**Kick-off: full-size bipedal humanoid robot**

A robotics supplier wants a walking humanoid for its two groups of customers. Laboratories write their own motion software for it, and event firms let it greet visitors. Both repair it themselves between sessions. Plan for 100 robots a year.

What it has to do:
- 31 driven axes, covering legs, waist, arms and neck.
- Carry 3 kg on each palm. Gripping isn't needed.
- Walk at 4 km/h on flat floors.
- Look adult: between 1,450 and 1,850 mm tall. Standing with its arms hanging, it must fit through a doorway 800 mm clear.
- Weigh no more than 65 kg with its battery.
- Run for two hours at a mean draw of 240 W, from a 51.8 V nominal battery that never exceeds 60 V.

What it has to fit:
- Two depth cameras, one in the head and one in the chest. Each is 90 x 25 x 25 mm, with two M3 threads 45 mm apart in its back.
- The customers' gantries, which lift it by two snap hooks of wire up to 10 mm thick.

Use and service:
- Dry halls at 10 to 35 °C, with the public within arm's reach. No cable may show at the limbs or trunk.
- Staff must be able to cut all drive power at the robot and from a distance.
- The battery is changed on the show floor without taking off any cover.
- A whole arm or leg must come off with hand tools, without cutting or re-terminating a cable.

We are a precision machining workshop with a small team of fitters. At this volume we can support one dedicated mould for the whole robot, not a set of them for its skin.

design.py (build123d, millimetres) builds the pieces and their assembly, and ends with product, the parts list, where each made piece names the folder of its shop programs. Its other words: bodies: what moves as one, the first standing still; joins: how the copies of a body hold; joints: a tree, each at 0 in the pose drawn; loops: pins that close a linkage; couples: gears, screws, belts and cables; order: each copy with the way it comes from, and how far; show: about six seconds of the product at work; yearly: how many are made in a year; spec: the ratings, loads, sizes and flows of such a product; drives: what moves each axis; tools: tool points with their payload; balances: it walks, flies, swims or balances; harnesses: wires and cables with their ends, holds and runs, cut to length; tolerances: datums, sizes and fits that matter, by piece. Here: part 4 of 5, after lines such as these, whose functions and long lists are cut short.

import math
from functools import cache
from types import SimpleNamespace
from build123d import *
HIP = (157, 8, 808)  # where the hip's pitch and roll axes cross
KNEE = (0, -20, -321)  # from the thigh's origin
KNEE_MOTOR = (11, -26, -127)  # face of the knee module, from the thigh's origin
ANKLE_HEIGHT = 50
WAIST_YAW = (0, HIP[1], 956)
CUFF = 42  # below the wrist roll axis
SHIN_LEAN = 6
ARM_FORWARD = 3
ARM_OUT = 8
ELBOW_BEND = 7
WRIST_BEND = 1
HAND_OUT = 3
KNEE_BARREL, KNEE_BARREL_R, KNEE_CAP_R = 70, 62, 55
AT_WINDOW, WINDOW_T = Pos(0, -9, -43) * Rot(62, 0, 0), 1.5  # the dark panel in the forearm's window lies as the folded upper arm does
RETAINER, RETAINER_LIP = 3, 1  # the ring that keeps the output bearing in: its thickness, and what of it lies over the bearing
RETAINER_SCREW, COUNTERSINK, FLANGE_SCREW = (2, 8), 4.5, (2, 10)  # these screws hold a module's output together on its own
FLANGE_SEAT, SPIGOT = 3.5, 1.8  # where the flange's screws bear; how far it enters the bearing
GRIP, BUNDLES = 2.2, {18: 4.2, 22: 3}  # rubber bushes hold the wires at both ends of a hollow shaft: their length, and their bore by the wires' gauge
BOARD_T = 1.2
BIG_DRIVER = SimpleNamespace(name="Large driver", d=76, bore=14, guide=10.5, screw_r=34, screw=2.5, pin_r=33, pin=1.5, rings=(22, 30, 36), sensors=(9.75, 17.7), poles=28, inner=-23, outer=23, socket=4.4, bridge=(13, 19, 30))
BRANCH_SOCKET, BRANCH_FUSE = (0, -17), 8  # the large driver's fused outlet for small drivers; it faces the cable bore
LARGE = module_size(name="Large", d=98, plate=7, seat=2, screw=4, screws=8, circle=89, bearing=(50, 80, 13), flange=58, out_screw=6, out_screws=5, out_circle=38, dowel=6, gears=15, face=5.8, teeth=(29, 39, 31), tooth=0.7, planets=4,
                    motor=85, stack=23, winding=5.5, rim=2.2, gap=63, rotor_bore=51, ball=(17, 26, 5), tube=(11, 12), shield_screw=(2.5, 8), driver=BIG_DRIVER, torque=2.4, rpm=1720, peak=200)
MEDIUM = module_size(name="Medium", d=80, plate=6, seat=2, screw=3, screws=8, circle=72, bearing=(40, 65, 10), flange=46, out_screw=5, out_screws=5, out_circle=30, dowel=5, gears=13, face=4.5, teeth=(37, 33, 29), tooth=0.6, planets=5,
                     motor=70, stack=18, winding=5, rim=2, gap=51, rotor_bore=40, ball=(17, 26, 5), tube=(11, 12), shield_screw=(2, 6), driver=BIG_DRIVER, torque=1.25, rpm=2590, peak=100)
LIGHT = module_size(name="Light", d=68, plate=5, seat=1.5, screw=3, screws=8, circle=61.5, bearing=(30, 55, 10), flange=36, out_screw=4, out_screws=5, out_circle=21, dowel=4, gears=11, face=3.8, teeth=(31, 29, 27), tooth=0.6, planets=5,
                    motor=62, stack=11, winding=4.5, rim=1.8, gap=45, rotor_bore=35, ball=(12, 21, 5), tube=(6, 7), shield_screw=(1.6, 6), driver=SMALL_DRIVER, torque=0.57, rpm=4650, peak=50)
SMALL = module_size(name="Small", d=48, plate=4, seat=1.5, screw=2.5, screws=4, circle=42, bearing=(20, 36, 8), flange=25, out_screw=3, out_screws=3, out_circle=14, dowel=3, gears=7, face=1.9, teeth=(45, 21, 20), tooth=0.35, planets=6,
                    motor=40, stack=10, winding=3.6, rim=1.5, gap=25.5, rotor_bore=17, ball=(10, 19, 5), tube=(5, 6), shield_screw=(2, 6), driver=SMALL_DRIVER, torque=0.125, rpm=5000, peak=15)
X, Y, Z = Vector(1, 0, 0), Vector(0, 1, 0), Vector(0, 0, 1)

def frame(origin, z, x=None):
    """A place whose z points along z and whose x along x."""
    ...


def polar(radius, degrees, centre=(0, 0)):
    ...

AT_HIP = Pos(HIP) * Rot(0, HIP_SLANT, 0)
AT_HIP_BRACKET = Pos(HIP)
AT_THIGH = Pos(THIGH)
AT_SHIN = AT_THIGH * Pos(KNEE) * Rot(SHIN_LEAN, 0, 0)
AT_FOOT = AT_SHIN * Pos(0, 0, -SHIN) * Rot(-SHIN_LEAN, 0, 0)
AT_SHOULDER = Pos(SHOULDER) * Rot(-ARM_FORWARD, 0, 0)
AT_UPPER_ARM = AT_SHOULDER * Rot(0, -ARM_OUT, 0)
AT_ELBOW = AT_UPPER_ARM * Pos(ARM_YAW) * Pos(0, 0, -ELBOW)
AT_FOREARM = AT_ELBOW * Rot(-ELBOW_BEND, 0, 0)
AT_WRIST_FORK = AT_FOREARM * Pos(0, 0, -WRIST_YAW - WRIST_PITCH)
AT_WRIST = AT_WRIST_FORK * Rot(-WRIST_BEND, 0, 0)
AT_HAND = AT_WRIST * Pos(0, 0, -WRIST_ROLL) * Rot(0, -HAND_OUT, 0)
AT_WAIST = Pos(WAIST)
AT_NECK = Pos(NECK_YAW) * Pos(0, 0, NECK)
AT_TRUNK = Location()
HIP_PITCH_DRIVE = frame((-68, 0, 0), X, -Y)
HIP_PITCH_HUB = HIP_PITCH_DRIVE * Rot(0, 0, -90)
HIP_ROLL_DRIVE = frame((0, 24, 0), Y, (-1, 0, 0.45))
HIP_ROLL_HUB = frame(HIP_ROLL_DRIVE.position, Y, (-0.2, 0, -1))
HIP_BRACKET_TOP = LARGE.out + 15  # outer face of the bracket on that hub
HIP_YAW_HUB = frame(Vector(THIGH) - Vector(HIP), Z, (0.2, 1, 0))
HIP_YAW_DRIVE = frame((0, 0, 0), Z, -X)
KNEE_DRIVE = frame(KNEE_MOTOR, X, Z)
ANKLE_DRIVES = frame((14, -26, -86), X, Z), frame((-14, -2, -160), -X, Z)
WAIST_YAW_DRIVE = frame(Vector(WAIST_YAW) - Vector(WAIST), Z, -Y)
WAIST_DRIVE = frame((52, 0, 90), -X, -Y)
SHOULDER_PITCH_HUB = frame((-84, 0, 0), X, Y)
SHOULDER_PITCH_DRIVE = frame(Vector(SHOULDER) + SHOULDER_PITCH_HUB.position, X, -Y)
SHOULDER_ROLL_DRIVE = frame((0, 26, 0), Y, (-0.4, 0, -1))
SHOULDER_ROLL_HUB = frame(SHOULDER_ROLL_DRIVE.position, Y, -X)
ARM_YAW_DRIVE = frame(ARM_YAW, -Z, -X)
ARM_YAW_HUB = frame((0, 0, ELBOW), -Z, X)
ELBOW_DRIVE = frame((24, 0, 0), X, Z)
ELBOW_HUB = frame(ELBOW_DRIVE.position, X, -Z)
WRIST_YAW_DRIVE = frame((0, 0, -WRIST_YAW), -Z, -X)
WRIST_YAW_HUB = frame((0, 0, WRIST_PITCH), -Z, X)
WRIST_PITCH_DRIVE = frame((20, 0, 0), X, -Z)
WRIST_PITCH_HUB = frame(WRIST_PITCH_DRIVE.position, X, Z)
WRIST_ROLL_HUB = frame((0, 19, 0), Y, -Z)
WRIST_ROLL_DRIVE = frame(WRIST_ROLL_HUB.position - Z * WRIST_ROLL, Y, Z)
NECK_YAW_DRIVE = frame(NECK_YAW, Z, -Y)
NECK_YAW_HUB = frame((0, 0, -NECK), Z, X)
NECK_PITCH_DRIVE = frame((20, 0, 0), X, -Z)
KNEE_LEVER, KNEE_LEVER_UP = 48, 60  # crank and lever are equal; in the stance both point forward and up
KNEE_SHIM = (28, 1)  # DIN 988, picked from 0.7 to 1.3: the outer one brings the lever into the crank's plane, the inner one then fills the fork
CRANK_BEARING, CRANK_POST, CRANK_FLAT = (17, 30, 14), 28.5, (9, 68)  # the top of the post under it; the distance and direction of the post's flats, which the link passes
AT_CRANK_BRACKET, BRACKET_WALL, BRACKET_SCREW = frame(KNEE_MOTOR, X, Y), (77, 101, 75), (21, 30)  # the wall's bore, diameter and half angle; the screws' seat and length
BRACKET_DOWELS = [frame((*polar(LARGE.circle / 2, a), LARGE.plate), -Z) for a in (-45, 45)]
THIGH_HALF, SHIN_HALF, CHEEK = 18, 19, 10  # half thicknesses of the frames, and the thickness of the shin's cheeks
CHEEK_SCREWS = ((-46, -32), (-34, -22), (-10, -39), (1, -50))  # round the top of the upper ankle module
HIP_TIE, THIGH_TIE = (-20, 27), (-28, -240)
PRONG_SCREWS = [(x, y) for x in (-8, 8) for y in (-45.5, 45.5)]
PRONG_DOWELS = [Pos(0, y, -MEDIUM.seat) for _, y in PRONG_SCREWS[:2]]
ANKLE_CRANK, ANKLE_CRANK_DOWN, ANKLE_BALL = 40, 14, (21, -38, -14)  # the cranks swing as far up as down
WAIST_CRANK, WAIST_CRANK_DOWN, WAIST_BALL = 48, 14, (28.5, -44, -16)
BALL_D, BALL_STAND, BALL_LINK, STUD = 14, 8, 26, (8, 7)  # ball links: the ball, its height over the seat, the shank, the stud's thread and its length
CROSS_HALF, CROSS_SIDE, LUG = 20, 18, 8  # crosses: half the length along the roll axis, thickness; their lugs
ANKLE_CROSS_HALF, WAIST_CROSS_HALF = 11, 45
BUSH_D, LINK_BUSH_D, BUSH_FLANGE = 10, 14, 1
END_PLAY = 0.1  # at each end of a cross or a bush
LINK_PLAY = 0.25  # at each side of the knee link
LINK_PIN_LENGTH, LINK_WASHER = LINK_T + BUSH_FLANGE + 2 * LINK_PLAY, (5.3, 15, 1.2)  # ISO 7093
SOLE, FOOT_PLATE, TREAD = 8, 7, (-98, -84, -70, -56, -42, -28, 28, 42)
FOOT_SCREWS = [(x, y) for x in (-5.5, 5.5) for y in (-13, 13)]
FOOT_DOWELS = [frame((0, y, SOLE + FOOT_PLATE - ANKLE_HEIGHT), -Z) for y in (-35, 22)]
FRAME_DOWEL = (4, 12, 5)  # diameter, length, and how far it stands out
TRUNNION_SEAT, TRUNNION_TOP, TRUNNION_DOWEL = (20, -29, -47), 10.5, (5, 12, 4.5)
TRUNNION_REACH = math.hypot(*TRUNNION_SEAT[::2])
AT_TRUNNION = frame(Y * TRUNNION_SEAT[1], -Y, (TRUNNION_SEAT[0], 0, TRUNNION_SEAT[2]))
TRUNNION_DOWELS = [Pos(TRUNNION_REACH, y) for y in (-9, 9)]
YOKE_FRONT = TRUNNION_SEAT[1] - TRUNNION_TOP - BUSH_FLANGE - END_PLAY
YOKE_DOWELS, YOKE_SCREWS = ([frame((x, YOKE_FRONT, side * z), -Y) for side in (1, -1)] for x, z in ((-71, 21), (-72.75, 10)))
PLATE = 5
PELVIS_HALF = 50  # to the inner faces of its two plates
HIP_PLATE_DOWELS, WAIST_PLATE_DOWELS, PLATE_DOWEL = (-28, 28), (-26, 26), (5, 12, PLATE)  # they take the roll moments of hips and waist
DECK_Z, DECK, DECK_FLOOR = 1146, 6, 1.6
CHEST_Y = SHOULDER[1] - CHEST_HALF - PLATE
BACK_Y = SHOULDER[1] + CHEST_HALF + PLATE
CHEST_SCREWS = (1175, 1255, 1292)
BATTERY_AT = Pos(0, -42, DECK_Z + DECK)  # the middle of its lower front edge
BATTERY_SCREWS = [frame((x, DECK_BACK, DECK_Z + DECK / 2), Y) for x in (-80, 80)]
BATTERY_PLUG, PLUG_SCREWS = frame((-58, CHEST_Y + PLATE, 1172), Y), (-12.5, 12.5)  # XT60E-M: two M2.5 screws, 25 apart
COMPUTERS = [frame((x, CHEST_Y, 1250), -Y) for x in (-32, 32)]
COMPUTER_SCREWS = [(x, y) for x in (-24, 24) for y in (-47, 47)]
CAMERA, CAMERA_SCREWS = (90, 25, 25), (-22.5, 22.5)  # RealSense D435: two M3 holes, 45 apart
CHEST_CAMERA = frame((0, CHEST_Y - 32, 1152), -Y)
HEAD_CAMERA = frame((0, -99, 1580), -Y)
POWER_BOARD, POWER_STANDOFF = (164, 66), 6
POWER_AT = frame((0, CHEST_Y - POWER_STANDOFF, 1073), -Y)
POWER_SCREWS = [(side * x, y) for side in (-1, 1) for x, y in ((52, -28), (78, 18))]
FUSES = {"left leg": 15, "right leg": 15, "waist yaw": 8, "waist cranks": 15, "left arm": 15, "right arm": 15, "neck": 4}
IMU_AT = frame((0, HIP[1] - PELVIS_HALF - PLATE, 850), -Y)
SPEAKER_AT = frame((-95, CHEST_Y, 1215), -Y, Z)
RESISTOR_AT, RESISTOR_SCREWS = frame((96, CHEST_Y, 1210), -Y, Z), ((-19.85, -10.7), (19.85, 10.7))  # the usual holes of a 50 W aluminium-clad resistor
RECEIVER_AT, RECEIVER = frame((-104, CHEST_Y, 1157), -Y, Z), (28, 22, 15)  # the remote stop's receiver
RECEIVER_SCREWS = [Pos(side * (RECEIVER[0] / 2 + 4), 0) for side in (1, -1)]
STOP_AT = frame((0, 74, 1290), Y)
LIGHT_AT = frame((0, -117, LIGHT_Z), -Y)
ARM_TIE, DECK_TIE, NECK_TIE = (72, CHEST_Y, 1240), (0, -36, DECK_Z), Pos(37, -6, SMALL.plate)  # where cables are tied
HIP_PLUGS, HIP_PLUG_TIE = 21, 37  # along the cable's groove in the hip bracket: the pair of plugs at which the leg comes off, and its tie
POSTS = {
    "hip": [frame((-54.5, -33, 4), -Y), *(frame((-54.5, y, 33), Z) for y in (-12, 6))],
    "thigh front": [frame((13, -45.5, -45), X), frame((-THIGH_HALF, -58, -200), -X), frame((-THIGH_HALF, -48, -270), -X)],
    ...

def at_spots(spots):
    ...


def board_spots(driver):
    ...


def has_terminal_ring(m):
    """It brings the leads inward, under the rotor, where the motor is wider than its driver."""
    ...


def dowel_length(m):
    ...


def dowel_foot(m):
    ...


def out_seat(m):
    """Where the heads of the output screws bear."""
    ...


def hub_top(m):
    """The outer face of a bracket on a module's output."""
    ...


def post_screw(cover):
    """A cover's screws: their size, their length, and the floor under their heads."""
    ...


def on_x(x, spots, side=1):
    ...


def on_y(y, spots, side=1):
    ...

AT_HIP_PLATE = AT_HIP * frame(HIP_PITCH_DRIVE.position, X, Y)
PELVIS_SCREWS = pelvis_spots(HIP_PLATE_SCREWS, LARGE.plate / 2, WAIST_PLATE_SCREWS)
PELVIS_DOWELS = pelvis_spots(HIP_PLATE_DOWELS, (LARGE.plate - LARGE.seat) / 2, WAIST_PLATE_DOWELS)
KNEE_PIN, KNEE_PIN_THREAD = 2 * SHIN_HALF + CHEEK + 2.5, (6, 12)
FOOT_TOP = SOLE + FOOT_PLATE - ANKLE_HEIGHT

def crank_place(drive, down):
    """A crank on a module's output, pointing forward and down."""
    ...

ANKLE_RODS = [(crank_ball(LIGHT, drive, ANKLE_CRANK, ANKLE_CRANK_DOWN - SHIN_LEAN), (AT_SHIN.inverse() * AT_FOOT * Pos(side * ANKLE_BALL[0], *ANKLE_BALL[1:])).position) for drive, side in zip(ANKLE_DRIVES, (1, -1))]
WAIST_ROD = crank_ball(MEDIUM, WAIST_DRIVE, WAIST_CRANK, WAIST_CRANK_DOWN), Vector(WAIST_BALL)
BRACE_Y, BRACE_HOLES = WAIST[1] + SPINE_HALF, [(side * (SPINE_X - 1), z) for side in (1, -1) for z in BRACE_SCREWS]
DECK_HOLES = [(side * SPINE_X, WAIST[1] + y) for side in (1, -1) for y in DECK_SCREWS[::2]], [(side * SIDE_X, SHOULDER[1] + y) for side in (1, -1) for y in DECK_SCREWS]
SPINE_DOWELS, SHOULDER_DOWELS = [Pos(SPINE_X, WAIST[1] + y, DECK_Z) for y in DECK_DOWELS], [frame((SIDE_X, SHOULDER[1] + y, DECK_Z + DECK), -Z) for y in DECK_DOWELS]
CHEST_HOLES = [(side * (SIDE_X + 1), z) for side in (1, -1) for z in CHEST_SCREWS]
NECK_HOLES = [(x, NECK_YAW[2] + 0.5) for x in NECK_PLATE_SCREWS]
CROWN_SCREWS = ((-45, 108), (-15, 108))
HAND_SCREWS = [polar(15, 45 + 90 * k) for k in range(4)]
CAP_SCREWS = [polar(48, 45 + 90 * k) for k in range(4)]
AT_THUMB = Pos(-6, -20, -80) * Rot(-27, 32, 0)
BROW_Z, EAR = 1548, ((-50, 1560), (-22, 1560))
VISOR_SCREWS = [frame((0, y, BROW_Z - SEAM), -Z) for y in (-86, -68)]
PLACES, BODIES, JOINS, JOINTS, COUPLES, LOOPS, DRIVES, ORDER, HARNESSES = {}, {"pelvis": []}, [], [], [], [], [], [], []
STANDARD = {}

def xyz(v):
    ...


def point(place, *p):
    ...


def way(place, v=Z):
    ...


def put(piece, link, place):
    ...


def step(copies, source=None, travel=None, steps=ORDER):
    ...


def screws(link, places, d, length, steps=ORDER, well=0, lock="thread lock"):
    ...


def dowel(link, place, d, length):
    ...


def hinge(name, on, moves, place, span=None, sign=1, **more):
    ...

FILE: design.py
def module(m, joint, place, clocked, case, output):
    """Builds a module aside. Its housing stands at place on the link case, its flange at clocked on the link output."""
    spin, up, steps, rotor_steps = f"{joint} rotor", way(place), [], []
    part = lambda name, link: put(f"{m.name} {name}", link, clocked if link == output else place)
    shell, outer, gear, coils, shield = (part(name, case) for name in ("housing", "output bearing outer ring", "ring gear", "stator", "end shield"))
    inner, driven, carrier, flange, tube, slow = (part(name, output) for name in ("output bearing inner ring", "output ring gear", "planet carrier", "output flange", "cable tube", "output encoder ring"))
    shaft, magnets, sun, fast = (part(name, spin) for name in ("rotor shaft", "rotor", "sun gear", "rotor encoder ring"))
    front, rear = ([put(f"Rotor bearing {m.ball[0]} {name} ring", link, place * Pos(0, 0, z)) for name, link in (("inner", spin), ("outer", case))] for z in (m.gear_end - 1 - m.ball[2], m.back + 1))
    board = put(m.driver.name, case, place * Pos(0, 0, m.board - BOARD_T))
    pin = dowel(output, clocked * Pos(*m.spots[0], dowel_foot(m)), m.dowel, dowel_length(m))
    steady, guide = put(f"Tube bush {m.tube[1]}", spin, place * Pos(0, 0, m.back)), put(f"{m.driver.name} cable guide", case, place * Pos(0, 0, m.board))
    gap_pad = put(f"{m.driver.name} thermal pad", case, place * Pos(0, 0, m.back))
    deep = 25 - m.board
    step(shaft, steps=rotor_steps)
    for copies, side in ((magnets, -1), (front, 1), (rear, -1), (sun, 1)):
        step(copies, up * side, deep, rotor_steps)
    step(shell, steps=steps)
    steps.append({"group": spin, "steps": rotor_steps})
    step([outer, inner], up, deep, steps)
    step(part("bearing retainer", case), up, 10, steps)
    step([put("Retainer screw", case, place * spot) for spot in at_spots(m.retainer_spots)], up, 15, steps)
    for copy, side in ((driven, -1), (flange, 1), (pin, 1)):
        step(copy, up * side, deep, steps)
    screws(output, [clocked * Pos(*spot, FLANGE_SEAT) for spot in m.flange_spots], *FLANGE_SCREW, steps)
    motor = ("@" + spin, coils) if has_terminal_ring(m) else (coils, "@" + spin)  # a mandrel in the hollow shaft keeps the magnets off the stator
    for copy in (carrier, gear, *motor, shield):
        step(copy, -up, deep, steps)
    screws(case, [place * frame((*spot, m.back), -Z) for spot in m.shield_spots], *m.shield_screw, steps)
    driver = aside(f"{joint} driver")
    step(board, steps=driver["steps"])
    step(guide, up, 8, driver["steps"])
    steps.append(driver)
    for copy in (fast, steady, tube, slow, gap_pad, "@" + driver["group"]):
        step(copy, -up, deep, steps)
    screws(case, [place * frame((*spot, m.board - BOARD_T), -Z) for spot in board_spots(m.driver)], m.driver.screw, 6, steps)
    ORDER.append({"group": f"{joint} module", "steps": steps})
    JOINS.extend([a, b, "press"] for a, b in ((outer, shell), (gear, shell), (driven, inner), (flange, inner), (pin, driven), (sun, shaft), (front[0], shaft), (rear[0], shaft), (front[1], gear), (steady, shaft), (guide, board)))
    # the sun gear also gets retaining compound
    JOINS.extend([a, b, "glue"] for a, b in ((coils, shell), (magnets, shaft), (rear[1], shield), (tube, flange), (fast, shaft), (slow, tube), (gap_pad, shield)))
    JOINS.append([coils, board, "solder"])
    hinge(spin, case, spin, place * Pos(0, 0, m.stack_top))
    COUPLES.append({"follows": spin, "drive": joint, "ratio": m.ratio, "between": [sun, carrier], "unit": True})
    return SimpleNamespace(size=m, joint=joint, place=place, clocked=clocked, case=case, output=output, group=f"@{joint} module", motor=[coils, magnets], board=board, up=up, guide=guide, flange=flange)


def stock_length(most):
    return max(length for length in (4, 5, 6, 8, 10, 12, 14, 16, 18, 20, 22, 25, 30, 35, 40) if length <= most + 1e-6)


def mount(unit, steps=ORDER, places=None):
    """The screws that hold a module's housing to its plate."""
    m = unit.size
    grip = m.plate - m.screw
    places = places or [unit.place * spot for spot in at_spots(m.mounts)]
    return screws(unit.case, [place * Pos(0, 0, grip) for place in places], m.screw, stock_length(grip + RETAINER + 2 * m.screw + 1), steps)


def bolt_output(unit, steps=ORDER):
    m = unit.size
    return screws(unit.output, [unit.clocked * Pos(*spot, out_seat(m)) for spot in m.spots[1:]], m.out_screw, stock_length(out_seat(m) - m.gear_top + 0.5), steps)


def drive(unit, joint=None, gain=1, **more):
    """gain: what two modules give together through their rods, at the worst angle."""
    m = unit.size
    DRIVES.append({"joint": joint or unit.joint, "by": unit.motor, "rated": round(m.rated * gain, 1), "peak": round(m.peak * gain), "speed": m.speed, **more})


class Side:
    """Carries what is drawn for the left to one side of the robot."""

    def __init__(self, name, sign):
        self.name, self.sign = name, sign

    def __call__(self, word):
        return f"{self.name} {word}".strip()

    def own(self, piece):
        return f"{self.name.capitalize()} {piece}"

    def v(self, *v):
        v = Vector(*v)
        return Vector(self.sign * v.X, v.Y, v.Z)

    def at(self, place, plane="y"):
        """The place of a piece that is symmetric across that axis of its own, or mirrored across x."""
        flip = lambda axis: self.sign if plane == axis else 1
        return frame(self.v(place.position), self.v(way(place)) * flip("z"), self.v(way(place, X)) * flip("x"))


LEFT, RIGHT, MIDDLE = Side("left", 1), Side("right", -1), Side("", 1)
UNITS, COVERS = {}, []
# From straight, hanging limbs: flexion, abduction and outward turn are positive. These are the drives' limits, and the controller keeps the links apart within them.
# An ankle has its full roll from -20 to 30 degrees of pitch. The waist has its full bow only while it faces ahead and doesn't lean. A hanging leg rolls inward only 26 of the 60 degrees before its thigh meets the pelvis
RANGES = {"hip pitch": (-90, 175), "hip roll": (-60, 90), "hip yaw": (-90, 90), "knee": (5, 140), "ankle pitch": (-35, 58), "ankle roll": (-25, 25), "waist yaw": (-90, 90), "waist roll": (-30, 30), "waist pitch": (-45, 30),
          "shoulder pitch": (-60, 175), "shoulder roll": (-5, 110), "shoulder yaw": (-90, 145), "elbow": (-30, 137), "wrist yaw": (-90, 90), "wrist pitch": (-45, 45), "wrist roll": (-45, 45), "neck yaw": (-45, 45), "neck pitch": (-30, 30)}
STANCE = {"knee": 5 + SHIN_LEAN, "ankle pitch": SHIN_LEAN, "shoulder pitch": ARM_FORWARD, "shoulder roll": ARM_OUT, "elbow": ELBOW_BEND, "wrist pitch": WRIST_BEND, "wrist roll": HAND_OUT}


def axis_of(s, name, on, moves, place, sign):
    clear = {"after": {s("shoulder roll"): 10}} if name == "wrist roll" else {}  # the hand is first lifted off the thigh
    hinge(s(name), on, moves, s.at(place), [end - STANCE.get(name, 0) for end in RANGES[name]], sign * s.sign, **clear)


def unit_at(s, name, m, place, clocked, case, output):
    UNITS[s(name)] = module(m, s(name), s.at(place), s.at(clocked), case, output)
    return UNITS[s(name)]


def direct(s, name, m, place, clocked, on, moves, sign, reverse=False):
    """An axis that a module turns directly. Reversed, its housing rides on the link that moves."""
    axis_of(s, name, on, moves, place * Pos(0, 0, m.rollers), sign)
    unit = unit_at(s, name, m, place, clocked, *((moves, on) if reverse else (on, moves)))
    drive(unit)
    return unit


def fit(unit, steps=ORDER, travel=30):
    step(unit.group, -unit.up, travel, steps)
    mount(unit, steps)


def aside(name):
    """Opens a group that is built aside; close it with built()."""
    return {"group": name, "steps": []}


def built(group):
    ORDER.append(group)
    return "@" + group["group"]


def hang(unit, copy, steps=ORDER):
    step(copy, unit.up, 20, steps)
    bolt_output(unit, steps)
    return copy


def cover(s, piece, link, at, posts, source, plane="x", travel=90, steps=COVERS):
    """Covers go on last; those of the neck go on before the helmet."""
    name = put(piece, link, s.at(at, plane))
    step(name, s.v(way(at, source)), travel, steps)
    cover_screws(s, link, at, posts, steps)
    return name


def cover_screws(s, link, at, posts, steps):
    d, length, floor = post_screw(posts)
    for post in POSTS[posts]:
        screws(link, [s.at(at * post * Pos(0, 0, floor))], d, length, steps, well=26, lock="nylon patch")  # can be undone often, and crazes no plastic


def clamshell(s, limb, link, at):
    for name, source in (("front", -Y), ("back", Y)):
        cover(s, s.own(f"{limb} {name} cover"), link, at, f"{limb} {name}", source)


def formed(link, places, length, steps):
    piece = f"Tapping screw 2.9x{length}"
    STANDARD[piece] = {"bought": f"TAPPING 2.9x{length}", "finish": "blackened steel"}
    step([put(piece, link, place) for place in places], way(places[0]), 20, steps)


def bush(piece, link, place, into, steps=ORDER):
    name = step(put(piece, link, place), -way(place), 9, steps)
    JOINS.append([name, into, "press"])  # a wrapped bush is sold oversize, and drawn as fitted


def push_rod_set(s, name, piece, at, ends, seats, crank_link, foot_link):
    """A rod with a ball link at each end; seats: the ways in which the two studs stand off their pieces."""
    top, bottom = (s.v(point(at, end)) for end in ends)
    studs, along, rod = [s.v(way(at, seat)) for seat in seats], (top - bottom).normalized(), s(name)
    group = aside(rod + " set")
    across = (studs[0] - along * studs[0].dot(along)).normalized()
    step(put(piece, rod, frame((top + bottom) / 2, along, across)), steps=group["steps"])
    for end, out, stud, link in zip((top, bottom), (along, -along), studs, (crank_link, foot_link)):
        place = frame(end, out, across.cross(out))
        step(put("Lock nut M6", rod, place * Pos(0, 0, -BALL_LINK - 3)), out, 20, group["steps"])
        step([put("Ball link", rod, place), put("Ball stud", link, frame(end, stud, along.cross(stud)))], out, 20, group["steps"])
    JOINTS.append({"name": rod, "type": "ball", "on": crank_link, "moves": rod, "at": xyz(top), "axis": xyz(studs[0]), "range": {"tilt": [-25, 25], "lean": [-25, 25], "turn": [-90, 90]}})
    LOOPS.append({"type": "ball", "between": [rod, foot_link], "at": xyz(bottom), "axis": xyz(studs[1])})
    ORDER.append({"put": [built(group)], "path": [xyz(studs[0] * 10), xyz(-Y * 70)]})


def crank_unit(s, name, m, at, place, down, link):
    hinge(s(name), link, s(name), s.at(at * place * Pos(0, 0, m.rollers)), (-75, 75))
    return unit_at(s, name, m, at * place, at * crank_place(place, down), link, s(name))


def dowels(link, places, into, steps=ORDER, size=FRAME_DOWEL):
    d, length, proud = size
    pins = step([dowel(link, place * Pos(0, 0, proud - length), d, length) for place in places], way(places[0]), length, steps)
    JOINS.extend([pin, into, "press"] for pin in pins)


def grips(joint, gauge, steps=ORDER):
    """Pushed in round the wires with the joint in the middle of its range: one into the driver's cable guide, one into the output flange."""
    unit, m = UNITS[joint], UNITS[joint].size
    piece = f"Cable grip {m.driver.guide}x{BUNDLES[gauge]}"
    STANDARD[piece] = {"bought": f"slit cable bush {m.driver.guide} x {BUNDLES[gauge]}", "material": "silicone", "finish": "black rubber", "grams": 0.2 if m.driver is BIG_DRIVER else 0.03}
    unit.grips = []
    for link, level, side, into in ((unit.case, m.board - BOARD_T, -1, unit.guide), (unit.output, m.out - 1, 1, unit.flange)):
        copy = step(put(piece, link, unit.place * Pos(0, 0, level)), unit.up * side, 4, steps)
        JOINS.append([copy, into, "press"])
        unit.grips.append((copy, point(unit.place, 0, 0, level + GRIP / 2)))


def pelvis():
    """Its plates are a matched set, like those of the torso: screwed together bare, then drilled and reamed as one. The dowels go in from outside, after the screws."""
    groups, plates = [], []
    for s in (LEFT, RIGHT):
        group = aside(s("hip plate"))
        plates.append(step(put("Hip plate", "pelvis", s.at(AT_HIP_PLATE, "x")), steps=group["steps"]))
        fit(direct(s, "hip pitch", LARGE, AT_HIP * HIP_PITCH_DRIVE, AT_HIP * HIP_PITCH_HUB, "pelvis", s("hip"), -1), group["steps"])
        groups.append(built(group))
    group = aside("waist plate")
    plates.append(step(put("Waist plate", "pelvis", Pos(WAIST_YAW)), steps=group["steps"]))
    fit(direct(MIDDLE, "waist yaw", MEDIUM, AT_WAIST * WAIST_YAW_DRIVE, AT_WAIST * WAIST_YAW_DRIVE, "pelvis", "waist", 1), group["steps"])
    groups.append(built(group))
    for side in (1, -1):
        plate = put("Pelvis plate", "pelvis", Pos(0, HIP[1] + side * (PELVIS_HALF + PLATE / 2), 0))
        step(plate, *((-Y, 20) if side < 0 else ()))
        for name in groups * (side > 0):
            step(name, -Y, 120)
        screws("pelvis", on_y(HIP[1] + side * (PELVIS_HALF + PLATE), PELVIS_SCREWS[:6], side), 4, 12)
        screws("pelvis", on_y(HIP[1] + side * (PELVIS_HALF + PLATE), PELVIS_SCREWS[6:], side), 4, 10)
        for k, into in enumerate(plates):
            dowels("pelvis", on_y(HIP[1] + side * PELVIS_HALF, PELVIS_DOWELS[2 * k:2 * k + 2], side), into, size=PLATE_DOWEL)
    step(put("Inertial unit", "pelvis", IMU_AT), -Y, 20)
    screws("pelvis", [IMU_AT * Pos(x, 0, 2) for x in (-18, 18)], 3, 6)
    cover(MIDDLE, "Pelvis front cover", "pelvis", AT_TRUNK, "pelvis front", -Y)
    cover(MIDDLE, "Pelvis back cover", "pelvis", AT_TRUNK, "pelvis back", Y)


def leg(s):
    hip, bracket, thigh, shin, cross, foot = (s(name) for name in ("hip", "hip bracket", "thigh", "shin", "ankle cross", "foot"))
    out = s.v(X)
    hang(UNITS[s("hip pitch")], put(s.own("hip link"), hip, s.at(AT_HIP, "x")))
    roll = direct(s, "hip roll", LARGE, AT_HIP * HIP_ROLL_DRIVE, AT_HIP_BRACKET * HIP_ROLL_HUB, hip, bracket, -1)
    fit(roll)

    # the thigh is built aside, from its yaw module down
    group = aside(s("thigh set"))
    steps = group["steps"]
    yaw = direct(s, "hip yaw", MEDIUM, AT_THIGH * HIP_YAW_DRIVE, AT_HIP_BRACKET * HIP_YAW_HUB, bracket, thigh, 1, reverse=True)
    step(put("Thigh ring", thigh, s.at(AT_THIGH)), steps=steps)
    fit(yaw, steps)
    beam = step(put(s.own("thigh frame"), thigh, s.at(AT_THIGH, "x")), -Z, 80, steps)
    screws(thigh, [s.at(AT_THIGH * Pos(*spot, MEDIUM.plate - 5)) for spot in PRONG_SCREWS], 5, 14, steps)
    dowels(thigh, [s.at(AT_THIGH * place) for place in PRONG_DOWELS], beam, steps)
    hang(yaw, put(s.own("hip bracket"), bracket, s.at(AT_HIP_BRACKET, "x")), steps)
    hang(roll, built(group))

    # knee: crank, link and lever make a parallelogram
    at_knee, lever = AT_SHIN * frame((0, 0, 0), X), Vector(0, *polar(KNEE_LEVER, 180 - KNEE_LEVER_UP))
    at_crank = AT_THIGH * frame(KNEE_MOTOR, X, lever)
    axis_of(s, "knee", thigh, shin, at_knee, 1)
    hinge(s("knee crank"), thigh, s("knee crank"), s.at(at_crank * Pos(0, 0, -6)), (-10, 135), s.sign)
    knee = unit_at(s, "knee crank", LARGE, AT_THIGH * KNEE_DRIVE, at_crank, thigh, s("knee crank"))
    drive(knee, s("knee"))
    at_bracket = s.at(AT_THIGH * AT_CRANK_BRACKET)
    step(knee.group, -knee.up, 60)
    mount(knee, places=[at_bracket * Pos(*spot) for spot in LARGE.mounts if spot[0] < 0])
    group = aside(s("knee crank set"))
    journal = step(put("Knee crank", s("knee crank"), s.at(at_crank)), steps=group["steps"])
    JOINS.append([step(put("Knee crank pin", s("knee crank"), s.at(at_crank * Pos(KNEE_LEVER, 0, hub_top(LARGE)))), -out, 25, group["steps"]), journal, "press"])
    hang(knee, built(group))
    inner_rings = []
    for side in (1, -1):
        place = s.at(AT_SHIN * frame(X * side * THIGH_HALF, -X * side))
        rings = step([put("Knee bearing outer ring", thigh, place), put("Knee bearing inner ring", shin, place)], out * side, 20)
        JOINS.append([rings[0], beam, "press"])  # the knee bearings have transition fits, and are held by their shoulders and the clamped pin
        inner_rings.append(rings[1])
        step(put("Knee shim", shin, place * Pos(0, 0, -KNEE_SHIM[1])), out * side, 20)
        if side > 0:
            step(put("Knee spacer", shin, s.at(at_knee)), -out, 35)
    group = aside(s("shin set"))
    steps = group["steps"]
    post = step(put(s.own("shin frame"), shin, s.at(AT_SHIN, "x")), steps=steps)
    for side in (1, -1):
        bush("Pivot bush", shin, s.at(AT_FOOT * frame(X * side * (ANKLE_CROSS_HALF + BUSH_FLANGE), X * side)), post, steps)
    for name, place, joint, other, gain in zip(("upper ankle crank", "lower ankle crank"), ANKLE_DRIVES, ("ankle pitch", "ankle roll"), ("ankle roll", "ankle pitch"), (1.73, 0.88)):
        unit = crank_unit(s, name, LIGHT, AT_SHIN, place, ANKLE_CRANK_DOWN - SHIN_LEAN, shin)
        drive(unit, s(joint), gain, **{"with": s(other)})
        fit(unit, steps, 40)
        hang(unit, put("Ankle crank", s(name), unit.clocked), steps)
    step(put(s.own("knee lever"), shin, s.at(AT_SHIN * Pos(SHIN_HALF, 0, 0), "x")), out, 20, steps)
    screws(shin, [s.at(AT_SHIN * place) for place in on_x(SHIN_HALF + CHEEK - 6, CHEEK_SCREWS)], 6, 16, steps)
    step(built(group), out, 40)
    pin = step(put("Knee pin", shin, s.at(at_knee * Pos(0, 0, SHIN_HALF + CHEEK - 3 - KNEE_PIN))), out, 60)
    JOINS.extend([ring, pin, "press"] for ring in inner_rings)
    step(put(s.own("knee cheek"), shin, s.at(AT_SHIN * Pos(-SHIN_HALF, 0, 0), "x")), -out, 20)
    screws(shin, [s.at(AT_SHIN * place) for place in on_x(6 - SHIN_HALF - CHEEK, CHEEK_SCREWS, -1) + on_x(-SHIN_HALF - CHEEK, [(0, 0)], -1)], 6, 16)
    eyes = [point(AT_THIGH, Vector(SHIN_HALF + CHEEK, *centre[1:]) + lever) for centre in (KNEE_MOTOR, KNEE)]
    group = aside(s("knee link set"))
    link = step(put("Knee link", s("knee link"), s.at(frame(eyes[0] + X * (BUSH_FLANGE + LINK_PLAY), X, eyes[1] - eyes[0]))), steps=group["steps"])
    for eye in eyes:
        bush("Link bush", s("knee link"), s.at(frame(eye + X * (BUSH_FLANGE + LINK_PLAY), X)), link, group["steps"])
    step(built(group), out, 20)
    for piece, height in (("Link washer", LINK_PIN_LENGTH), ("Link screw", LINK_PIN_LENGTH + LINK_WASHER[2])):
        step([put(piece, body, s.at(frame(eye + X * height, X))) for eye, body in zip(eyes, (s("knee crank"), shin))], out, 30)
    group = aside(s("knee crank bracket"))
    support = step(put("Knee crank bracket", thigh, at_bracket), steps=group["steps"])
    dowels(thigh, [at_bracket * place for place in BRACKET_DOWELS], support, group["steps"], PLATE_DOWEL)
    needles = step([put(f"Crank bearing {name} ring", link, at_bracket * Pos(0, 0, CRANK_POST)) for name, link in (("outer", thigh), ("inner", s("knee crank")))], -out, 45, group["steps"])
    JOINS.extend([race, on, "press"] for race, on in zip(needles, (support, journal)))
    step(built(group), out, 40)
    screws(thigh, [at_bracket * Pos(*spot, BRACKET_SCREW[0]) for spot in LARGE.mounts if spot[0] > 0], LARGE.screw, BRACKET_SCREW[1])
    hinge(s("knee link"), s("knee crank"), s("knee link"), s.at(frame(eyes[0] + X * 5, X)), (-135, 10), s.sign)
    LOOPS.append({"between": [s("knee link"), shin], "at": xyz(s.v(eyes[1] + X * 5)), "axis": xyz(X)})

    # ankle and foot
    axis_of(s, "ankle pitch", shin, cross, AT_FOOT * frame((0, 0, 0), X), -1)
    axis_of(s, "ankle roll", cross, foot, AT_FOOT * frame((0, 0, 0), Y), -1)
    block = step(put("Ankle cross", cross, s.at(AT_FOOT)), -Y, 40)
    JOINS.append([step(put("Ankle pin", cross, s.at(AT_FOOT * frame(X * -20, X))), out, 45), block, "press"])
    group = aside(s("foot set"))
    steps = group["steps"]
    lugs = step(put("Ankle block", foot, s.at(AT_FOOT, "x")), steps=steps)
    for side in (1, -1):
        bush("Pivot bush", foot, s.at(AT_FOOT * frame(Y * side * (CROSS_HALF + BUSH_FLANGE), Y * side)), lugs, steps)
    plate = step(put("Foot plate", foot, s.at(AT_FOOT, "x")), -Z, 10, steps)
    screws(foot, [s.at(AT_FOOT * frame((*spot, FOOT_TOP - FOOT_PLATE), -Z)) for spot in FOOT_SCREWS], 5, 16, steps)
    dowels(foot, [s.at(AT_FOOT * place) for place in FOOT_DOWELS], lugs, steps)
    JOINS.append([step(put("Sole", foot, s.at(Pos(AT_FOOT.position - Z * ANKLE_HEIGHT), "x")), -Z, 10, steps), plate, "glue"])
    step(built(group), -Z, 25)
    for side in (1, -1):
        step(put("Pivot screw", cross, s.at(AT_FOOT * frame(Y * side * (CROSS_HALF - END_PLAY), Y * side))), Y * side, 25)
    for name, piece, ends, seat in zip(("upper", "lower"), ("Long ankle rod", "Short ankle rod"), ANKLE_RODS, (X, -X)):
        push_rod_set(s, f"{name} ankle rod", piece, AT_SHIN, ends, (seat, seat), s(f"{name} ankle crank"), foot)
    for name in ("hip pitch", "hip roll", "hip yaw"):
        grips(s(name), 18)

    cover(s, s.own("hip cover"), hip, AT_HIP, "hip", -Y)
    clamshell(s, "thigh", thigh, AT_THIGH)
    clamshell(s, "shin", shin, AT_SHIN)
    for side in (1, -1):
        place = s.at(AT_THIGH * frame((side * KNEE_BARREL, *KNEE_MOTOR[1:]), X * side))
        step(put("Knee drive cap", thigh, place), out * side, 15, COVERS)
        formed(thigh, [place * Pos(*spot, 1.5) for spot in CAP_SCREWS], 9.5, COVERS)
    cover(s, "Heel cover", foot, AT_FOOT, "heel", Y)
    toe = put("Toe cover", foot, s.at(AT_FOOT, "x"))
    COVERS.append({"put": [toe], "path": [xyz(Z * 16), xyz(-Y * 130)]})  # over the sole's bumper
    cover_screws(s, foot, AT_FOOT, "toe", COVERS)
    JOINS.append([step(put("Instep", foot, s.at(AT_FOOT, "x")), Z, 15, COVERS), toe, "glue"])

def torso():
    group = aside("waist yoke")
    yoke = step(put("Waist yoke", "waist", AT_WAIST), steps=group["steps"])
    for side in (1, -1):
        bush("Pivot bush", "waist", AT_WAIST * frame(Y * side * (CROSS_HALF + BUSH_FLANGE), Y * side), yoke, group["steps"])
    hang(UNITS["waist yaw"], built(group))
    axis_of(MIDDLE, "waist roll", "waist", "waist cross", AT_WAIST * frame((0, 0, 0), Y), 1)
    axis_of(MIDDLE, "waist pitch", "waist cross", "torso", AT_WAIST * frame((0, 0, 0), X), 1)
    step(put("Waist cross", "waist cross", AT_WAIST), Z, 30)
    for side in (1, -1):
        step(put("Pivot screw", "waist cross", AT_WAIST * frame(Y * side * (CROSS_HALF - END_PLAY), Y * side)), Y * side, 25)

    group = aside("torso frame")
    steps, pinned = group["steps"], []
    step(put("Deck", "torso", Pos(0, 0, DECK_Z)), steps=steps)
    for s, joint, other, gain in ((LEFT, "waist pitch", "waist roll", 1.5), (RIGHT, "waist roll", "waist pitch", 1.19)):
        side = aside(s("spine"))
        plate = step(put("Spine plate", "torso", s.at(AT_WAIST * WAIST_DRIVE, "x")), steps=side["steps"])
        bush("Pivot bush", "torso", s.at(AT_WAIST * frame(X * (WAIST_CROSS_HALF + BUSH_FLANGE), X)), plate, side["steps"])
        pinned.append(([s.at(place) for place in SPINE_DOWELS], plate))
        unit = crank_unit(s, "waist crank", MEDIUM, AT_WAIST, WAIST_DRIVE, WAIST_CRANK_DOWN, "torso")
        drive(unit, joint, gain, **{"with": other, "speed": 240})  # the controller's limit
        fit(unit, side["steps"])
        hang(unit, put("Waist crank", s("waist crank"), unit.clocked), side["steps"])
        step(built(side), -Z, 20, steps)
    screws("torso", [Pos(*spot, DECK_Z + DECK_FLOOR) for spot in DECK_HOLES[0]], 4, 10, steps)
    step(put("Spine brace", "torso", AT_TRUNK), Y, 30, steps)
    screws("torso", on_y(BRACE_Y + PLATE, BRACE_HOLES), 4, 12, steps)
    for s in (LEFT, RIGHT):
        side = aside(s("shoulder plate"))
        plate = step(put("Shoulder plate", "torso", s.at(frame(SHOULDER_PITCH_DRIVE.position, X, Y), "x")), steps=side["steps"])
        pinned.append(([s.at(place) for place in SHOULDER_DOWELS], plate))
        fit(direct(s, "shoulder pitch", MEDIUM, SHOULDER_PITCH_DRIVE, AT_SHOULDER * SHOULDER_PITCH_HUB, "torso", s("shoulder"), -1), side["steps"])
        step(built(side), Z, 20, steps)
    screws("torso", [frame((*spot, DECK_Z), -Z) for spot in DECK_HOLES[1]], 4, 14, steps)
    for places, plate in pinned:
        dowels("torso", places, plate, steps)
    step(built(group), Z, 40)
    for s in (LEFT, RIGHT):
        step(put("Pivot screw", "waist cross", s.at(AT_WAIST * frame(X * (WAIST_CROSS_HALF - END_PLAY), X))), s.v(X), 25)
        push_rod_set(s, "waist rod", "Waist rod", AT_WAIST, WAIST_ROD, (-X, -X), s("waist crank"), "waist")

    chest = aside("chest plate")
    step(put("Chest plate", "torso", AT_TRUNK), steps=chest["steps"])
    step(put("Camera spacer", "torso", CHEST_CAMERA), -Y, 10, chest["steps"])
    step(put("Depth camera", "torso", CHEST_CAMERA), -Y, 10, chest["steps"])
    screws("torso", on_y(CHEST_Y + PLATE, [(x, CHEST_CAMERA.position.Z) for x in CAMERA_SCREWS]), 3, 40, chest["steps"])
    step(put("Battery plug", "torso", BATTERY_PLUG), Y, 10, chest["steps"])
    screws("torso", [BATTERY_PLUG * Pos(x, 0, 3) for x in PLUG_SCREWS], 2.5, 8, chest["steps"])
    step(built(chest), -Y, 30)
    screws("torso", on_y(CHEST_Y, CHEST_HOLES, -1), 4, 12)
    neck = aside("neck plate")
    step(put("Neck plate", "torso", NECK_YAW_DRIVE), steps=neck["steps"])
    fit(direct(MIDDLE, "neck yaw", SMALL, NECK_YAW_DRIVE, AT_NECK * NECK_YAW_HUB, "torso", "neck", 1), neck["steps"])
    step(built(neck), Z, 70)
    screws("torso", on_y(CHEST_Y, NECK_HOLES, -1), 3, 12)
    step(put("Back beam", "torso", AT_TRUNK), Y, 20)
    screws("torso", on_y(BACK_Y, [hole for hole in CHEST_HOLES if hole[1] > CHEST_SCREWS[0]]), 4, 12)
    screws("torso", on_y(BACK_Y, NECK_HOLES), 3, 12)

    step([put("Board spacer", "torso", POWER_AT * Pos(*spot, -POWER_STANDOFF)) for spot in POWER_SCREWS], -Y, 10)
    step(put("Power board", "torso", POWER_AT), -Y, 20)
    screws("torso", [POWER_AT * Pos(*spot, 1.6) for spot in POWER_SCREWS], 3, 12)
    for piece, place in zip(("Motion computer", "Perception computer"), COMPUTERS):
        step(put(piece, "torso", place), -Y, 20)
        screws("torso", [place * Pos(*spot, 2) for spot in COMPUTER_SCREWS], 3, 6)
    step(put("Brake resistor", "torso", RESISTOR_AT), -Y, 20)
    screws("torso", [RESISTOR_AT * Pos(*spot, 2) for spot in RESISTOR_SCREWS], 3, 6)
    step(put("Stop receiver", "torso", RECEIVER_AT), -Y, 20)
    screws("torso", [RECEIVER_AT * spot * Pos(0, 0, 2) for spot in RECEIVER_SCREWS], 3, 6, lock="nylon patch")
    step(put("Speaker", "torso", SPEAKER_AT), -Y, 20)
    screws("torso", [SPEAKER_AT * Pos(x, 0, 2) for x in (-30, 30)], 3, 6)


def torso_covers():
    battery = step(put("Battery", "torso", BATTERY_AT), Y, 150, COVERS)
    screws("torso", [place * Pos(0, 0, 3) for place in BATTERY_SCREWS], 3, 10, COVERS, lock="nylon patch")

    cover(MIDDLE, "Waist skirt", "torso", AT_TRUNK, "skirt", Y, travel=140)
    belly = aside("belly panel")
    panel = step(put("Belly panel", "torso", AT_TRUNK), steps=belly["steps"])
    JOINS.append([step(put("Light bar", "torso", LIGHT_AT), -Y, 15, belly["steps"]), panel, "glue"])
    step(built(belly), -Y, 90, COVERS)
    cover_screws(MIDDLE, "torso", AT_TRUNK, "belly", COVERS)
    breast = aside("breastplate")
    plate = step(put("Breastplate", "torso", AT_TRUNK), steps=breast["steps"])
    JOINS.append([step(put("Collar", "torso", AT_TRUNK), Z, 30, breast["steps"]), plate, "glue"])
    step(built(breast), -Y, 130, COVERS)
    cover_screws(MIDDLE, "torso", AT_TRUNK, "breast", COVERS)
    cover(MIDDLE, "Lower back cover", "torso", AT_TRUNK, "loin", Y, travel=110)
    back = aside("back cover")
    step(put("Upper back cover", "torso", AT_TRUNK), steps=back["steps"])
    step(put("Stop button", "torso", STOP_AT), Y, 40, back["steps"])
    step(put("Stop button nut", "torso", STOP_AT), -Y, 30, back["steps"])
    step(built(back), Y, 110, COVERS)
    cover_screws(MIDDLE, "torso", AT_TRUNK, "back", COVERS)
    JOINS.append([step(put("Battery door", "torso", AT_TRUNK), Y, 20, COVERS), battery, "glue"])


def arm(s):
    shoulder, upper, elbow, forearm, fork, wrist, hand = (s(name) for name in ("shoulder", "upper arm", "elbow link", "forearm", "wrist fork", "wrist", "hand"))
    group = aside(s("shoulder yoke"))
    yoke = step(put("Shoulder yoke", shoulder, s.at(AT_SHOULDER, "z")), steps=group["steps"])
    dowels(shoulder, [s.at(AT_SHOULDER * place) for place in YOKE_DOWELS], yoke, group["steps"])
    hang(UNITS[s("shoulder pitch")], built(group))
    group, trunnion = aside(s("upper arm set")), s.at(AT_UPPER_ARM * AT_TRUNNION)
    beam = step(put(s.own("upper arm frame"), upper, s.at(AT_UPPER_ARM, "x")), steps=group["steps"])
    dowels(upper, [trunnion * place for place in TRUNNION_DOWELS], beam, group["steps"], TRUNNION_DOWEL)
    yaw = direct(s, "shoulder yaw", LIGHT, AT_UPPER_ARM * ARM_YAW_DRIVE, AT_ELBOW * ARM_YAW_HUB, upper, elbow, -1)
    side_fit(yaw, s.v(way(AT_UPPER_ARM, -Y)), group["steps"])
    roll = direct(s, "shoulder roll", LIGHT, AT_UPPER_ARM * SHOULDER_ROLL_DRIVE, AT_SHOULDER * SHOULDER_ROLL_HUB, shoulder, upper, -1, reverse=True)
    fit(roll, group["steps"])
    step(put("Shoulder trunnion", upper, trunnion), way(trunnion), 15, COVERS)
    step(put("Trunnion screw", upper, trunnion * Pos(TRUNNION_REACH, 0, 3)), way(trunnion), 20, COVERS)
    step(built(group), -roll.up, 10)
    bolt_output(roll)
    hang(yaw, put("Elbow frame", elbow, s.at(AT_ELBOW)))
    bend = direct(s, "elbow", LIGHT, AT_ELBOW * ELBOW_DRIVE, AT_FOREARM * ELBOW_HUB, elbow, forearm, -1)
    fit(bend, travel=20)
    hang(bend, put("Forearm frame", forearm, s.at(AT_FOREARM)))
    turn = direct(s, "wrist yaw", SMALL, AT_FOREARM * WRIST_YAW_DRIVE, AT_WRIST_FORK * WRIST_YAW_HUB, forearm, fork, -1)
    side_fit(turn, s.v(way(AT_FOREARM, -X)))
    hang(turn, put("Wrist yoke", fork, s.at(AT_WRIST_FORK)))
    group = aside(s("wrist set"))
    step(put(s.own("wrist frame"), wrist, s.at(AT_WRIST, "x")), steps=group["steps"])
    pitch = direct(s, "wrist pitch", SMALL, AT_WRIST * WRIST_PITCH_DRIVE, AT_WRIST_FORK * WRIST_PITCH_HUB, fork, wrist, -1, reverse=True)
    tilt = direct(s, "wrist roll", SMALL, AT_WRIST * WRIST_ROLL_DRIVE, AT_HAND * WRIST_ROLL_HUB, wrist, hand, -1)
    for unit in (pitch, tilt):
        fit(unit, group["steps"])
    step(built(group), -pitch.up, 8)
    bolt_output(pitch)
    group = aside(s("hand set"))
    palm = step(put(s.own("hand"), hand, s.at(AT_HAND, "x")), steps=group["steps"])
    JOINS.append([step(put("Thumb", hand, s.at(AT_HAND * AT_THUMB)), -s.v(way(AT_HAND * AT_THUMB)), 15, group["steps"]), palm, "glue"])
    step(put("Hand bracket", hand, s.at(AT_HAND, "x")), s.v(way(AT_HAND)), 10, group["steps"])
    formed(hand, [s.at(AT_HAND * Pos(*spot, 5 - CUFF)) for spot in HAND_SCREWS], 13, group["steps"])
    hang(tilt, built(group))
    for name in ("shoulder pitch", "shoulder roll", "shoulder yaw", "elbow", "wrist yaw", "wrist pitch"):
        grips(s(name), 22)

    clamshell(s, "upper arm", upper, AT_UPPER_ARM)
    group = aside(s("shoulder cheek"))
    cheek = step(put("Shoulder cheek", shoulder, s.at(AT_SHOULDER, "z")), steps=group["steps"])
    bush("Pivot bush", shoulder, s.at(AT_SHOULDER * frame(Y * YOKE_FRONT, -Y)), cheek, group["steps"])
    step(built(group), -roll.up, 15, COVERS)
    screws(shoulder, [s.at(AT_SHOULDER * place * Pos(0, 0, PLATE)) for place in YOKE_SCREWS], 4, 12, COVERS)
    clamshell(s, "elbow", elbow, AT_ELBOW)
    clamshell(s, "forearm", forearm, AT_FOREARM)
    panel = step(put("Forearm panel", forearm, s.at(AT_FOREARM * AT_WINDOW * Pos(0, 0, -WINDOW_T / 2), "z")), s.v(way(AT_FOREARM, -Y)), 40, COVERS)
    JOINS.append([panel, s.own("forearm front cover-1"), "glue"])
    clamshell(s, "wrist", wrist, AT_WRIST)
    for name, source, letter in zip(("front", "back"), (-Y, Y), "AB"[::s.sign]):
        cover(s, f"Wrist fork cover {letter}", fork, AT_WRIST_FORK, f"wrist fork {name}", source, "y")
        cover(s, f"Shoulder {name} cap", shoulder, AT_SHOULDER, f"shoulder {name}", source, "z")


def side_fit(unit, side, steps=ORDER):
    """A module that comes in from the side, and is then lowered into its seat."""
    steps.append({"put": [unit.group], "path": [xyz(unit.up * -(unit.size.out + unit.size.seat + 4.5)), xyz(side * 62)]})
    mount(unit, steps)


def head():
    hang(UNITS["neck yaw"], put("Neck post", "neck", AT_NECK))
    nod = direct(MIDDLE, "neck pitch", SMALL, AT_NECK * NECK_PITCH_DRIVE, AT_NECK * NECK_PITCH_DRIVE, "neck", "head", 1)
    fit(nod)
    hang(nod, put("Head plate", "head", AT_NECK))
    grips("neck yaw", 22)
    for name, source in (("front", -Y), ("back", Y)):
        cover(MIDDLE, f"Neck {name} cover", "neck", AT_NECK, f"neck {name}", source, steps=ORDER)
    group = aside("crown")
    step(put("Crown", "head", AT_TRUNK), steps=group["steps"])
    step(put("Depth camera", "head", HEAD_CAMERA), -Y, 40, group["steps"])
    screws("head", [HEAD_CAMERA * frame((x, 0, -3), -Z) for x in CAMERA_SCREWS], 3, 6, group["steps"])
    step(put("Visor", "head", AT_TRUNK), -Z, 20, group["steps"])
    formed("head", [place * Pos(0, 0, 3) for place in VISOR_SCREWS], 13, group["steps"])
    step(built(group), Z, 40)
    formed("head", [AT_NECK * place for place in on_x(NECK_PITCH_DRIVE.position.X + hub_top(SMALL), CROWN_SCREWS)], 13, ORDER)
    for s in (LEFT, RIGHT):
        step(put(s.own("helmet side"), "head", AT_TRUNK), s.v(X), 80, COVERS)
        formed("head", [s.at(place) for place in on_x(64, EAR)], 9.5, COVERS)


pelvis()
leg(LEFT)
leg(RIGHT)
torso()
arm(LEFT)
arm(RIGHT)
torso_covers()
head()
ORDER += COVERS


# ---------------------------------------------------------------- wiring
# Rails: battery 51.8 V, 25 A, 60 A peak, switched on and off by its own button, to the power board. Motor rail 51.8 V behind the board's two switches, with a fused brake resistor and a slow fuse for each branch.
# The stop button, the remote stop, the resistor's thermal switch, the motion computer and its watchdogs each open both switches, and they stay open until they are reset.
# The ankles, and the arms beyond the first axis, have a further fuse on the last large driver before them.
# Two wires and two contacts share each pole, and together bear the fuse before them. The motors never all give full power at once: the controller keeps each branch's mean current
# under its fuse, 780 W for a leg, and the fuse passes twice that for seconds. 12 V 5 A for the two computers with their fans, and through a fuse for the light bar, the inertial unit and the stop circuit.
# 5 V from the perception computer for the cameras.
# Each motor is soldered into its own driver, which also reads its two encoders and its thermistor. Supply and CAN FD go from driver to driver, through the hollow shafts and beside the knee;
# the inertial unit ends the waist's bus. The joints have no brakes.
# In a hollow shaft the fine-stranded wires lie loose between two grips, and take the joint's turn there: sockets, crimps and bends stay still. Legs and arms come off at a pair of plugs.
OUTER, INNER, BRANCH = "J1", "J2", "J3"  # a driver's sockets
MICRO_FIT, PICO_LOCK = {"amps": 8.5}, {"amps": 4, "mm2": 0.52}  # what one contact takes
GAUGE = {15: 18, 8: 22, 4: 22}  # by the fuse
LABEL = "printed sleeve label"
THREADED = {"fitted_in_place": True}  # crimped and tested on the bench; this end's housing goes on behind the hollow shaft
BRAIDED = ("hip roll", "hip yaw", "upper ankle", "lower ankle", "second waist crank", "arm")  # these cross open joints, cranks or plates, and there their twisted wires lie in a black braid
POWER_SOCKETS = ("left leg", "right leg", "waist yaw", "waist cranks", "left arm", "right arm", "neck", "battery", "buses", "motion", "perception", "light", "stop", "brake", "inertial unit", "thermal switch", "receiver", "control")
FREE_LENGTHS = {  # between plugs, grips and ties
    "leg": (60, 60), "hip roll": (22, 51, 53), "hip": (23, 20), "hip yaw": (7, 41, 40, 39, 20), "knee": (70,), "upper ankle": (160, 186), "lower ankle": (150,),
    "arm": (180, 82), "shoulder": (22, 22), "shoulder roll": (33, 50, 14), "shoulder yaw": (78,), "elbow": (15, 50, 85), "wrist yaw": (14, 33, 108), "wrist pitch": (15, 55, 20, 14), "wrist roll": (88,),
    "battery": (66,), "waist": (60, 372, 15, 19), "inertial unit": (115, 38), "first waist crank": (85,), "second waist crank": (272,), "neck": (85, 138), "neck pitch": (15, 80),
    "bus": (100,), "control": (175,), "brake": (105,), "thermal switch": (135,), "motion supply": (165,), "perception supply": (140,), "network": (45,), "speaker": (55,), "light": (135,), "stop": (115, 225),
    "receiver": (125,), "chest camera": (140,), "head camera": (72, 315),
}


def on_power(name, **more):
    contact = {} if name not in FUSES else MICRO_FIT if FUSES[name] > BRANCH_FUSE else PICO_LOCK
    return {"board": "Power board-1", "ref": f"J{POWER_SOCKETS.index(name) + 1}", "keyed": LABEL, **contact, **more}


def on_driver(joint, socket, **more):
    contact = MICRO_FIT if UNITS[joint].size.driver is BIG_DRIVER and socket != BRANCH else PICO_LOCK
    return {"board": UNITS[joint].board, "ref": socket, **contact, **more}


def on_unit(copy, plug, at, out, row=X, **more):
    return {"on": copy, "by": plug, "at": xyz(at), "out": xyz(out), "row": xyz(row), "keyed": LABEL, **more}


def inline(copy, at, along, row, first, second):
    """The pair of plugs between two cables."""
    return [on_unit(copy, "Micro-Fit 2x3", at, along * side, row, mates=f"{other.capitalize()} cable.{end}", **MICRO_FIT) for side, other, end in ((-1, second, "a"), (1, first, "b"))]


def tied(copy, at, along):
    return {"tie": copy, "at": xyz(at), "along": xyz(along)}


def bend_to_shaft(joint, socket):
    unit = UNITS[joint]
    return point(unit.place, *((0, -5) if socket == BRANCH else (-5, 0)), unit.size.board - (8 if unit.size.driver is BIG_DRIVER else 5.5))


def through(joint):
    """The way from a driver's inner socket through a hollow shaft, where the cable doesn't turn."""
    unit = UNITS[joint]
    return [point(unit.place, *p) for p in ((-5, 0, unit.size.board - 4), (0, 0, unit.size.back), (0, 0, unit.size.out - 1))]


def gripped(joint, socket=INNER, sense=1):
    """The way from a driver's socket over the two grips of its hollow shaft, or back."""
    unit = UNITS[joint]
    return [bend_to_shaft(joint, socket), *({"by": copy, "at": xyz(at), "along": xyz(unit.up * sense)} for copy, at in unit.grips)][::sense]


def harness(name, after, first, via, last, wires=(), **more):
    """A cable between two ends, over points, grips and ties."""
    lengths, holds, runs, start, points = iter(FREE_LENGTHS[name.removeprefix("left ").removeprefix("right ")]), {}, [], "a", []
    for item in (*via, last):
        if not isinstance(item, dict):
            points.append(xyz(item))
            continue
        end = "b" if item is last else f"{'tie' if 'tie' in item else 'tape' if 'on' in item else 'grip' if 'by' in item else 'fork'} {len(holds) + 1}"
        holds |= {} if item is last else {end: item}
        in_shaft = start.startswith("grip") and end.startswith("grip") and not points
        length = round(1.03 * (math.dist(holds[start]["at"], item["at"]) - GRIP)) if in_shaft else next(lengths)
        runs.append({"via": [start, length, *points, end], **({"cover": "braid" if name.endswith(BRAIDED) else "twisted"} if wires and not in_shaft else {})})
        start, points = end, []
    HARNESSES.append({"name": name.capitalize() + " cable", "after": after, "ends": {"a": first, "b": last}, "holds": holds, "runs": runs, "wires": [[net, f"a.{k}", f"b.{k}", *rest] for k, (net, *rest) in enumerate(wires, 1)], **more})
    return HARNESSES[-1]


def bus(fuse, branch=None, number=None):
    """Supply and CAN; a branch that starts on the power board, or at a driver's fused outlet, has its own names there."""
    rail, high, low = (f"VM_{branch.upper().replace(' ', '_')}>VM", f"CAN{number}H>CANH", f"CAN{number}L>CANL") if number else ("VB>VM" if branch == BRANCH else "VM", "CANH", "CANL")
    poles = [(net, f"AWG{GAUGE[fuse]} PTFE flex {colour}", fuse / 2) for net, colour in ((rail, "red"), ("GND", "black")) for _ in range(2)]
    return *poles, (high, "AWG26 PTFE flex yellow", 0.05), (low, "AWG26 PTFE flex green", 0.05)


def branch(name, number):
    return bus(FUSES[name], name, number)


def leg_cables(s):
    at = lambda place, *points: [s.v(point(place, *p)) for p in points]
    tie = lambda piece, place, p, along: tied(s.own(piece + "-1"), *at(place, p), s.v(way(place, along)))
    plug = lambda joint, socket, **more: on_driver(s(joint), socket, **more)
    link = lambda name, first, via, last, fuse=FUSES[s("leg")]: harness(s(name), "@" + s("foot set"), first, via, last, bus(fuse, first.get("ref")))
    groove = AT_HIP_BRACKET * HIP_ROLL_HUB * Pos(0, 0, HIP_BRACKET_TOP - 3.5)
    taped = lambda x, y, slant: {"by": "tape", "on": s.own("hip bracket-1"), "at": xyz(*at(AT_HIP_BRACKET, (x, y, -55.4))), "along": xyz(s.v(slant, -1, 0).normalized())}
    upper, lower = inline(s.own("hip bracket-1"), *at(groove, (HIP_PLUGS, 0, 0)), s.v(way(groove, X)), s.v(way(groove, Y)), s("hip"), s("hip yaw"))
    link("hip roll", plug("hip pitch", INNER, **THREADED), [*gripped(s("hip pitch")), *at(AT_HIP, (-52.5, 0, 9), (-53, 0, 19), (-48, -5, 27)), tie("hip link", AT_HIP, (-47, *HIP_TIE), -Y), *at(AT_HIP, (-45, -48, 23))], plug("hip roll", OUTER))
    link("hip", plug("hip roll", INNER, **THREADED), gripped(s("hip roll")), upper)
    link("hip yaw", lower, [tie("hip bracket", groove, (HIP_PLUG_TIE, 0, 0), X), *at(AT_HIP_BRACKET, (-4, 41, -49), (1, 32, -55)), taped(3, 19, 0), taped(-15, -14, -0.6),
                            *at(AT_HIP_BRACKET, (-24, -31, -55)), *gripped(s("hip yaw"), sense=-1)], plug("hip yaw", INNER, **THREADED))
    link("knee", plug("hip yaw", OUTER), at(AT_THIGH, (-42, -4, -67), (-54, -18, -74), (-63, -26, -86)), plug("knee crank", OUTER))
    link("upper ankle", plug("knee crank", BRANCH), [*at(AT_THIGH, (-66.5, -26, -134), (-69.2, -26, -157), (-63, -25, -173), (-53, -24, -181), (-30, -22, -198)), tie("thigh frame", AT_THIGH, (-4.5, *THIGH_TIE), -Z),
                                                    *at(AT_THIGH, (-28, -28, -283), (-39, -20, -321)), *at(AT_SHIN, (-40, -20, -38))], plug("upper ankle crank", OUTER), BRANCH_FUSE)
    link("lower ankle", plug("upper ankle crank", INNER, **THREADED), through(s("upper ankle crank")) + at(AT_SHIN, (35, -24, -89), (42, -8, -116)), plug("lower ankle crank", OUTER), BRANCH_FUSE)


def arm_cables(s):
    copy = 1 if s is LEFT else 2
    at = lambda place, *points: [s.v(point(place, *p)) for p in points]
    tie = lambda piece, place, p, along: tied(f"{piece}-{copy}", *at(place, p), s.v(way(place, along)))
    plug = lambda joint, socket, **more: on_driver(s(joint), socket, **more)
    link = lambda name, first, via, last: harness(s(name), "@" + s("wrist set"), first, via, last, bus(BRANCH_FUSE, first.get("ref")))
    inner, outer = inline(f"Shoulder yoke-{copy}", *at(AT_SHOULDER, (-62, 19, 0)), s.v(way(AT_SHOULDER, Y)), s.v(way(AT_SHOULDER)), s("shoulder"), s("shoulder roll"))
    harness(s("arm"), "Speaker-1", on_power(s("arm")), [*at(AT_TRUNK, (103, -67, 1088), (84, -63, 1125), (73, -61, 1175)), tied("Chest plate-1", s.v(ARM_TIE) - Y * 2.5, Z), *at(AT_TRUNK, (77, -61, 1275), (73, -55, 1289), (63, -49.5, 1292))],
            plug("shoulder pitch", OUTER), branch(s("arm"), 3 + copy))
    link("shoulder", plug("shoulder pitch", BRANCH, **THREADED), [*gripped(s("shoulder pitch"), BRANCH), *at(AT_SHOULDER, (-66, 2.5, 0))], inner)
    link("shoulder roll", outer, [*at(AT_SHOULDER, (-58, 39, 0)), tie("Shoulder yoke", AT_SHOULDER, (-40, 42.7, 0), X), *at(AT_SHOULDER, (-7, 42.6, 0)), *gripped(s("shoulder roll"), sense=-1)], plug("shoulder roll", INNER, **THREADED))
    link("shoulder yaw", plug("shoulder roll", OUTER), at(AT_UPPER_ARM, (-10, -30, -28), (-9, -25, -46), (-9, -16, -62), (-7, -8, -70)), plug("shoulder yaw", OUTER))
    link("elbow", plug("shoulder yaw", INNER, **THREADED), [*gripped(s("shoulder yaw")), *at(AT_ELBOW, (3, 0, 105)), tie("Elbow frame", AT_ELBOW, (11.5, 0, 80), -Z), *at(AT_ELBOW, (0, 0, 56), (-22, 0, 42), (-32, 0, 32))], plug("elbow", OUTER))
    link("wrist yaw", plug("elbow", INNER, **THREADED), [*gripped(s("elbow")), *at(AT_FOREARM, (37.6, 0, -7)), tie("Forearm frame", AT_FOREARM, (37.7, 0, -27), -Z), *at(AT_FOREARM, (30, 0, -48), (10, 4, -54), (-18, 6, -60), (-27, 2, -74))],
         plug("wrist yaw", OUTER))
    link("wrist pitch", plug("wrist yaw", INNER, **THREADED), [*gripped(s("wrist yaw")), *at(AT_WRIST_FORK, (7, 0, 36), (24, 0, 35)), tie("Wrist yoke", AT_WRIST_FORK, (30.7, 0, 16), -Z), *at(AT_WRIST_FORK, (31, 0, 5)),
                                                               *gripped(s("wrist pitch"), sense=-1)], plug("wrist pitch", INNER, **THREADED))
    link("wrist roll", plug("wrist pitch", OUTER), at(AT_WRIST, (-27, -3, -32), (-17, -17, -48), (-4, -27, -66)), plug("wrist roll", OUTER))
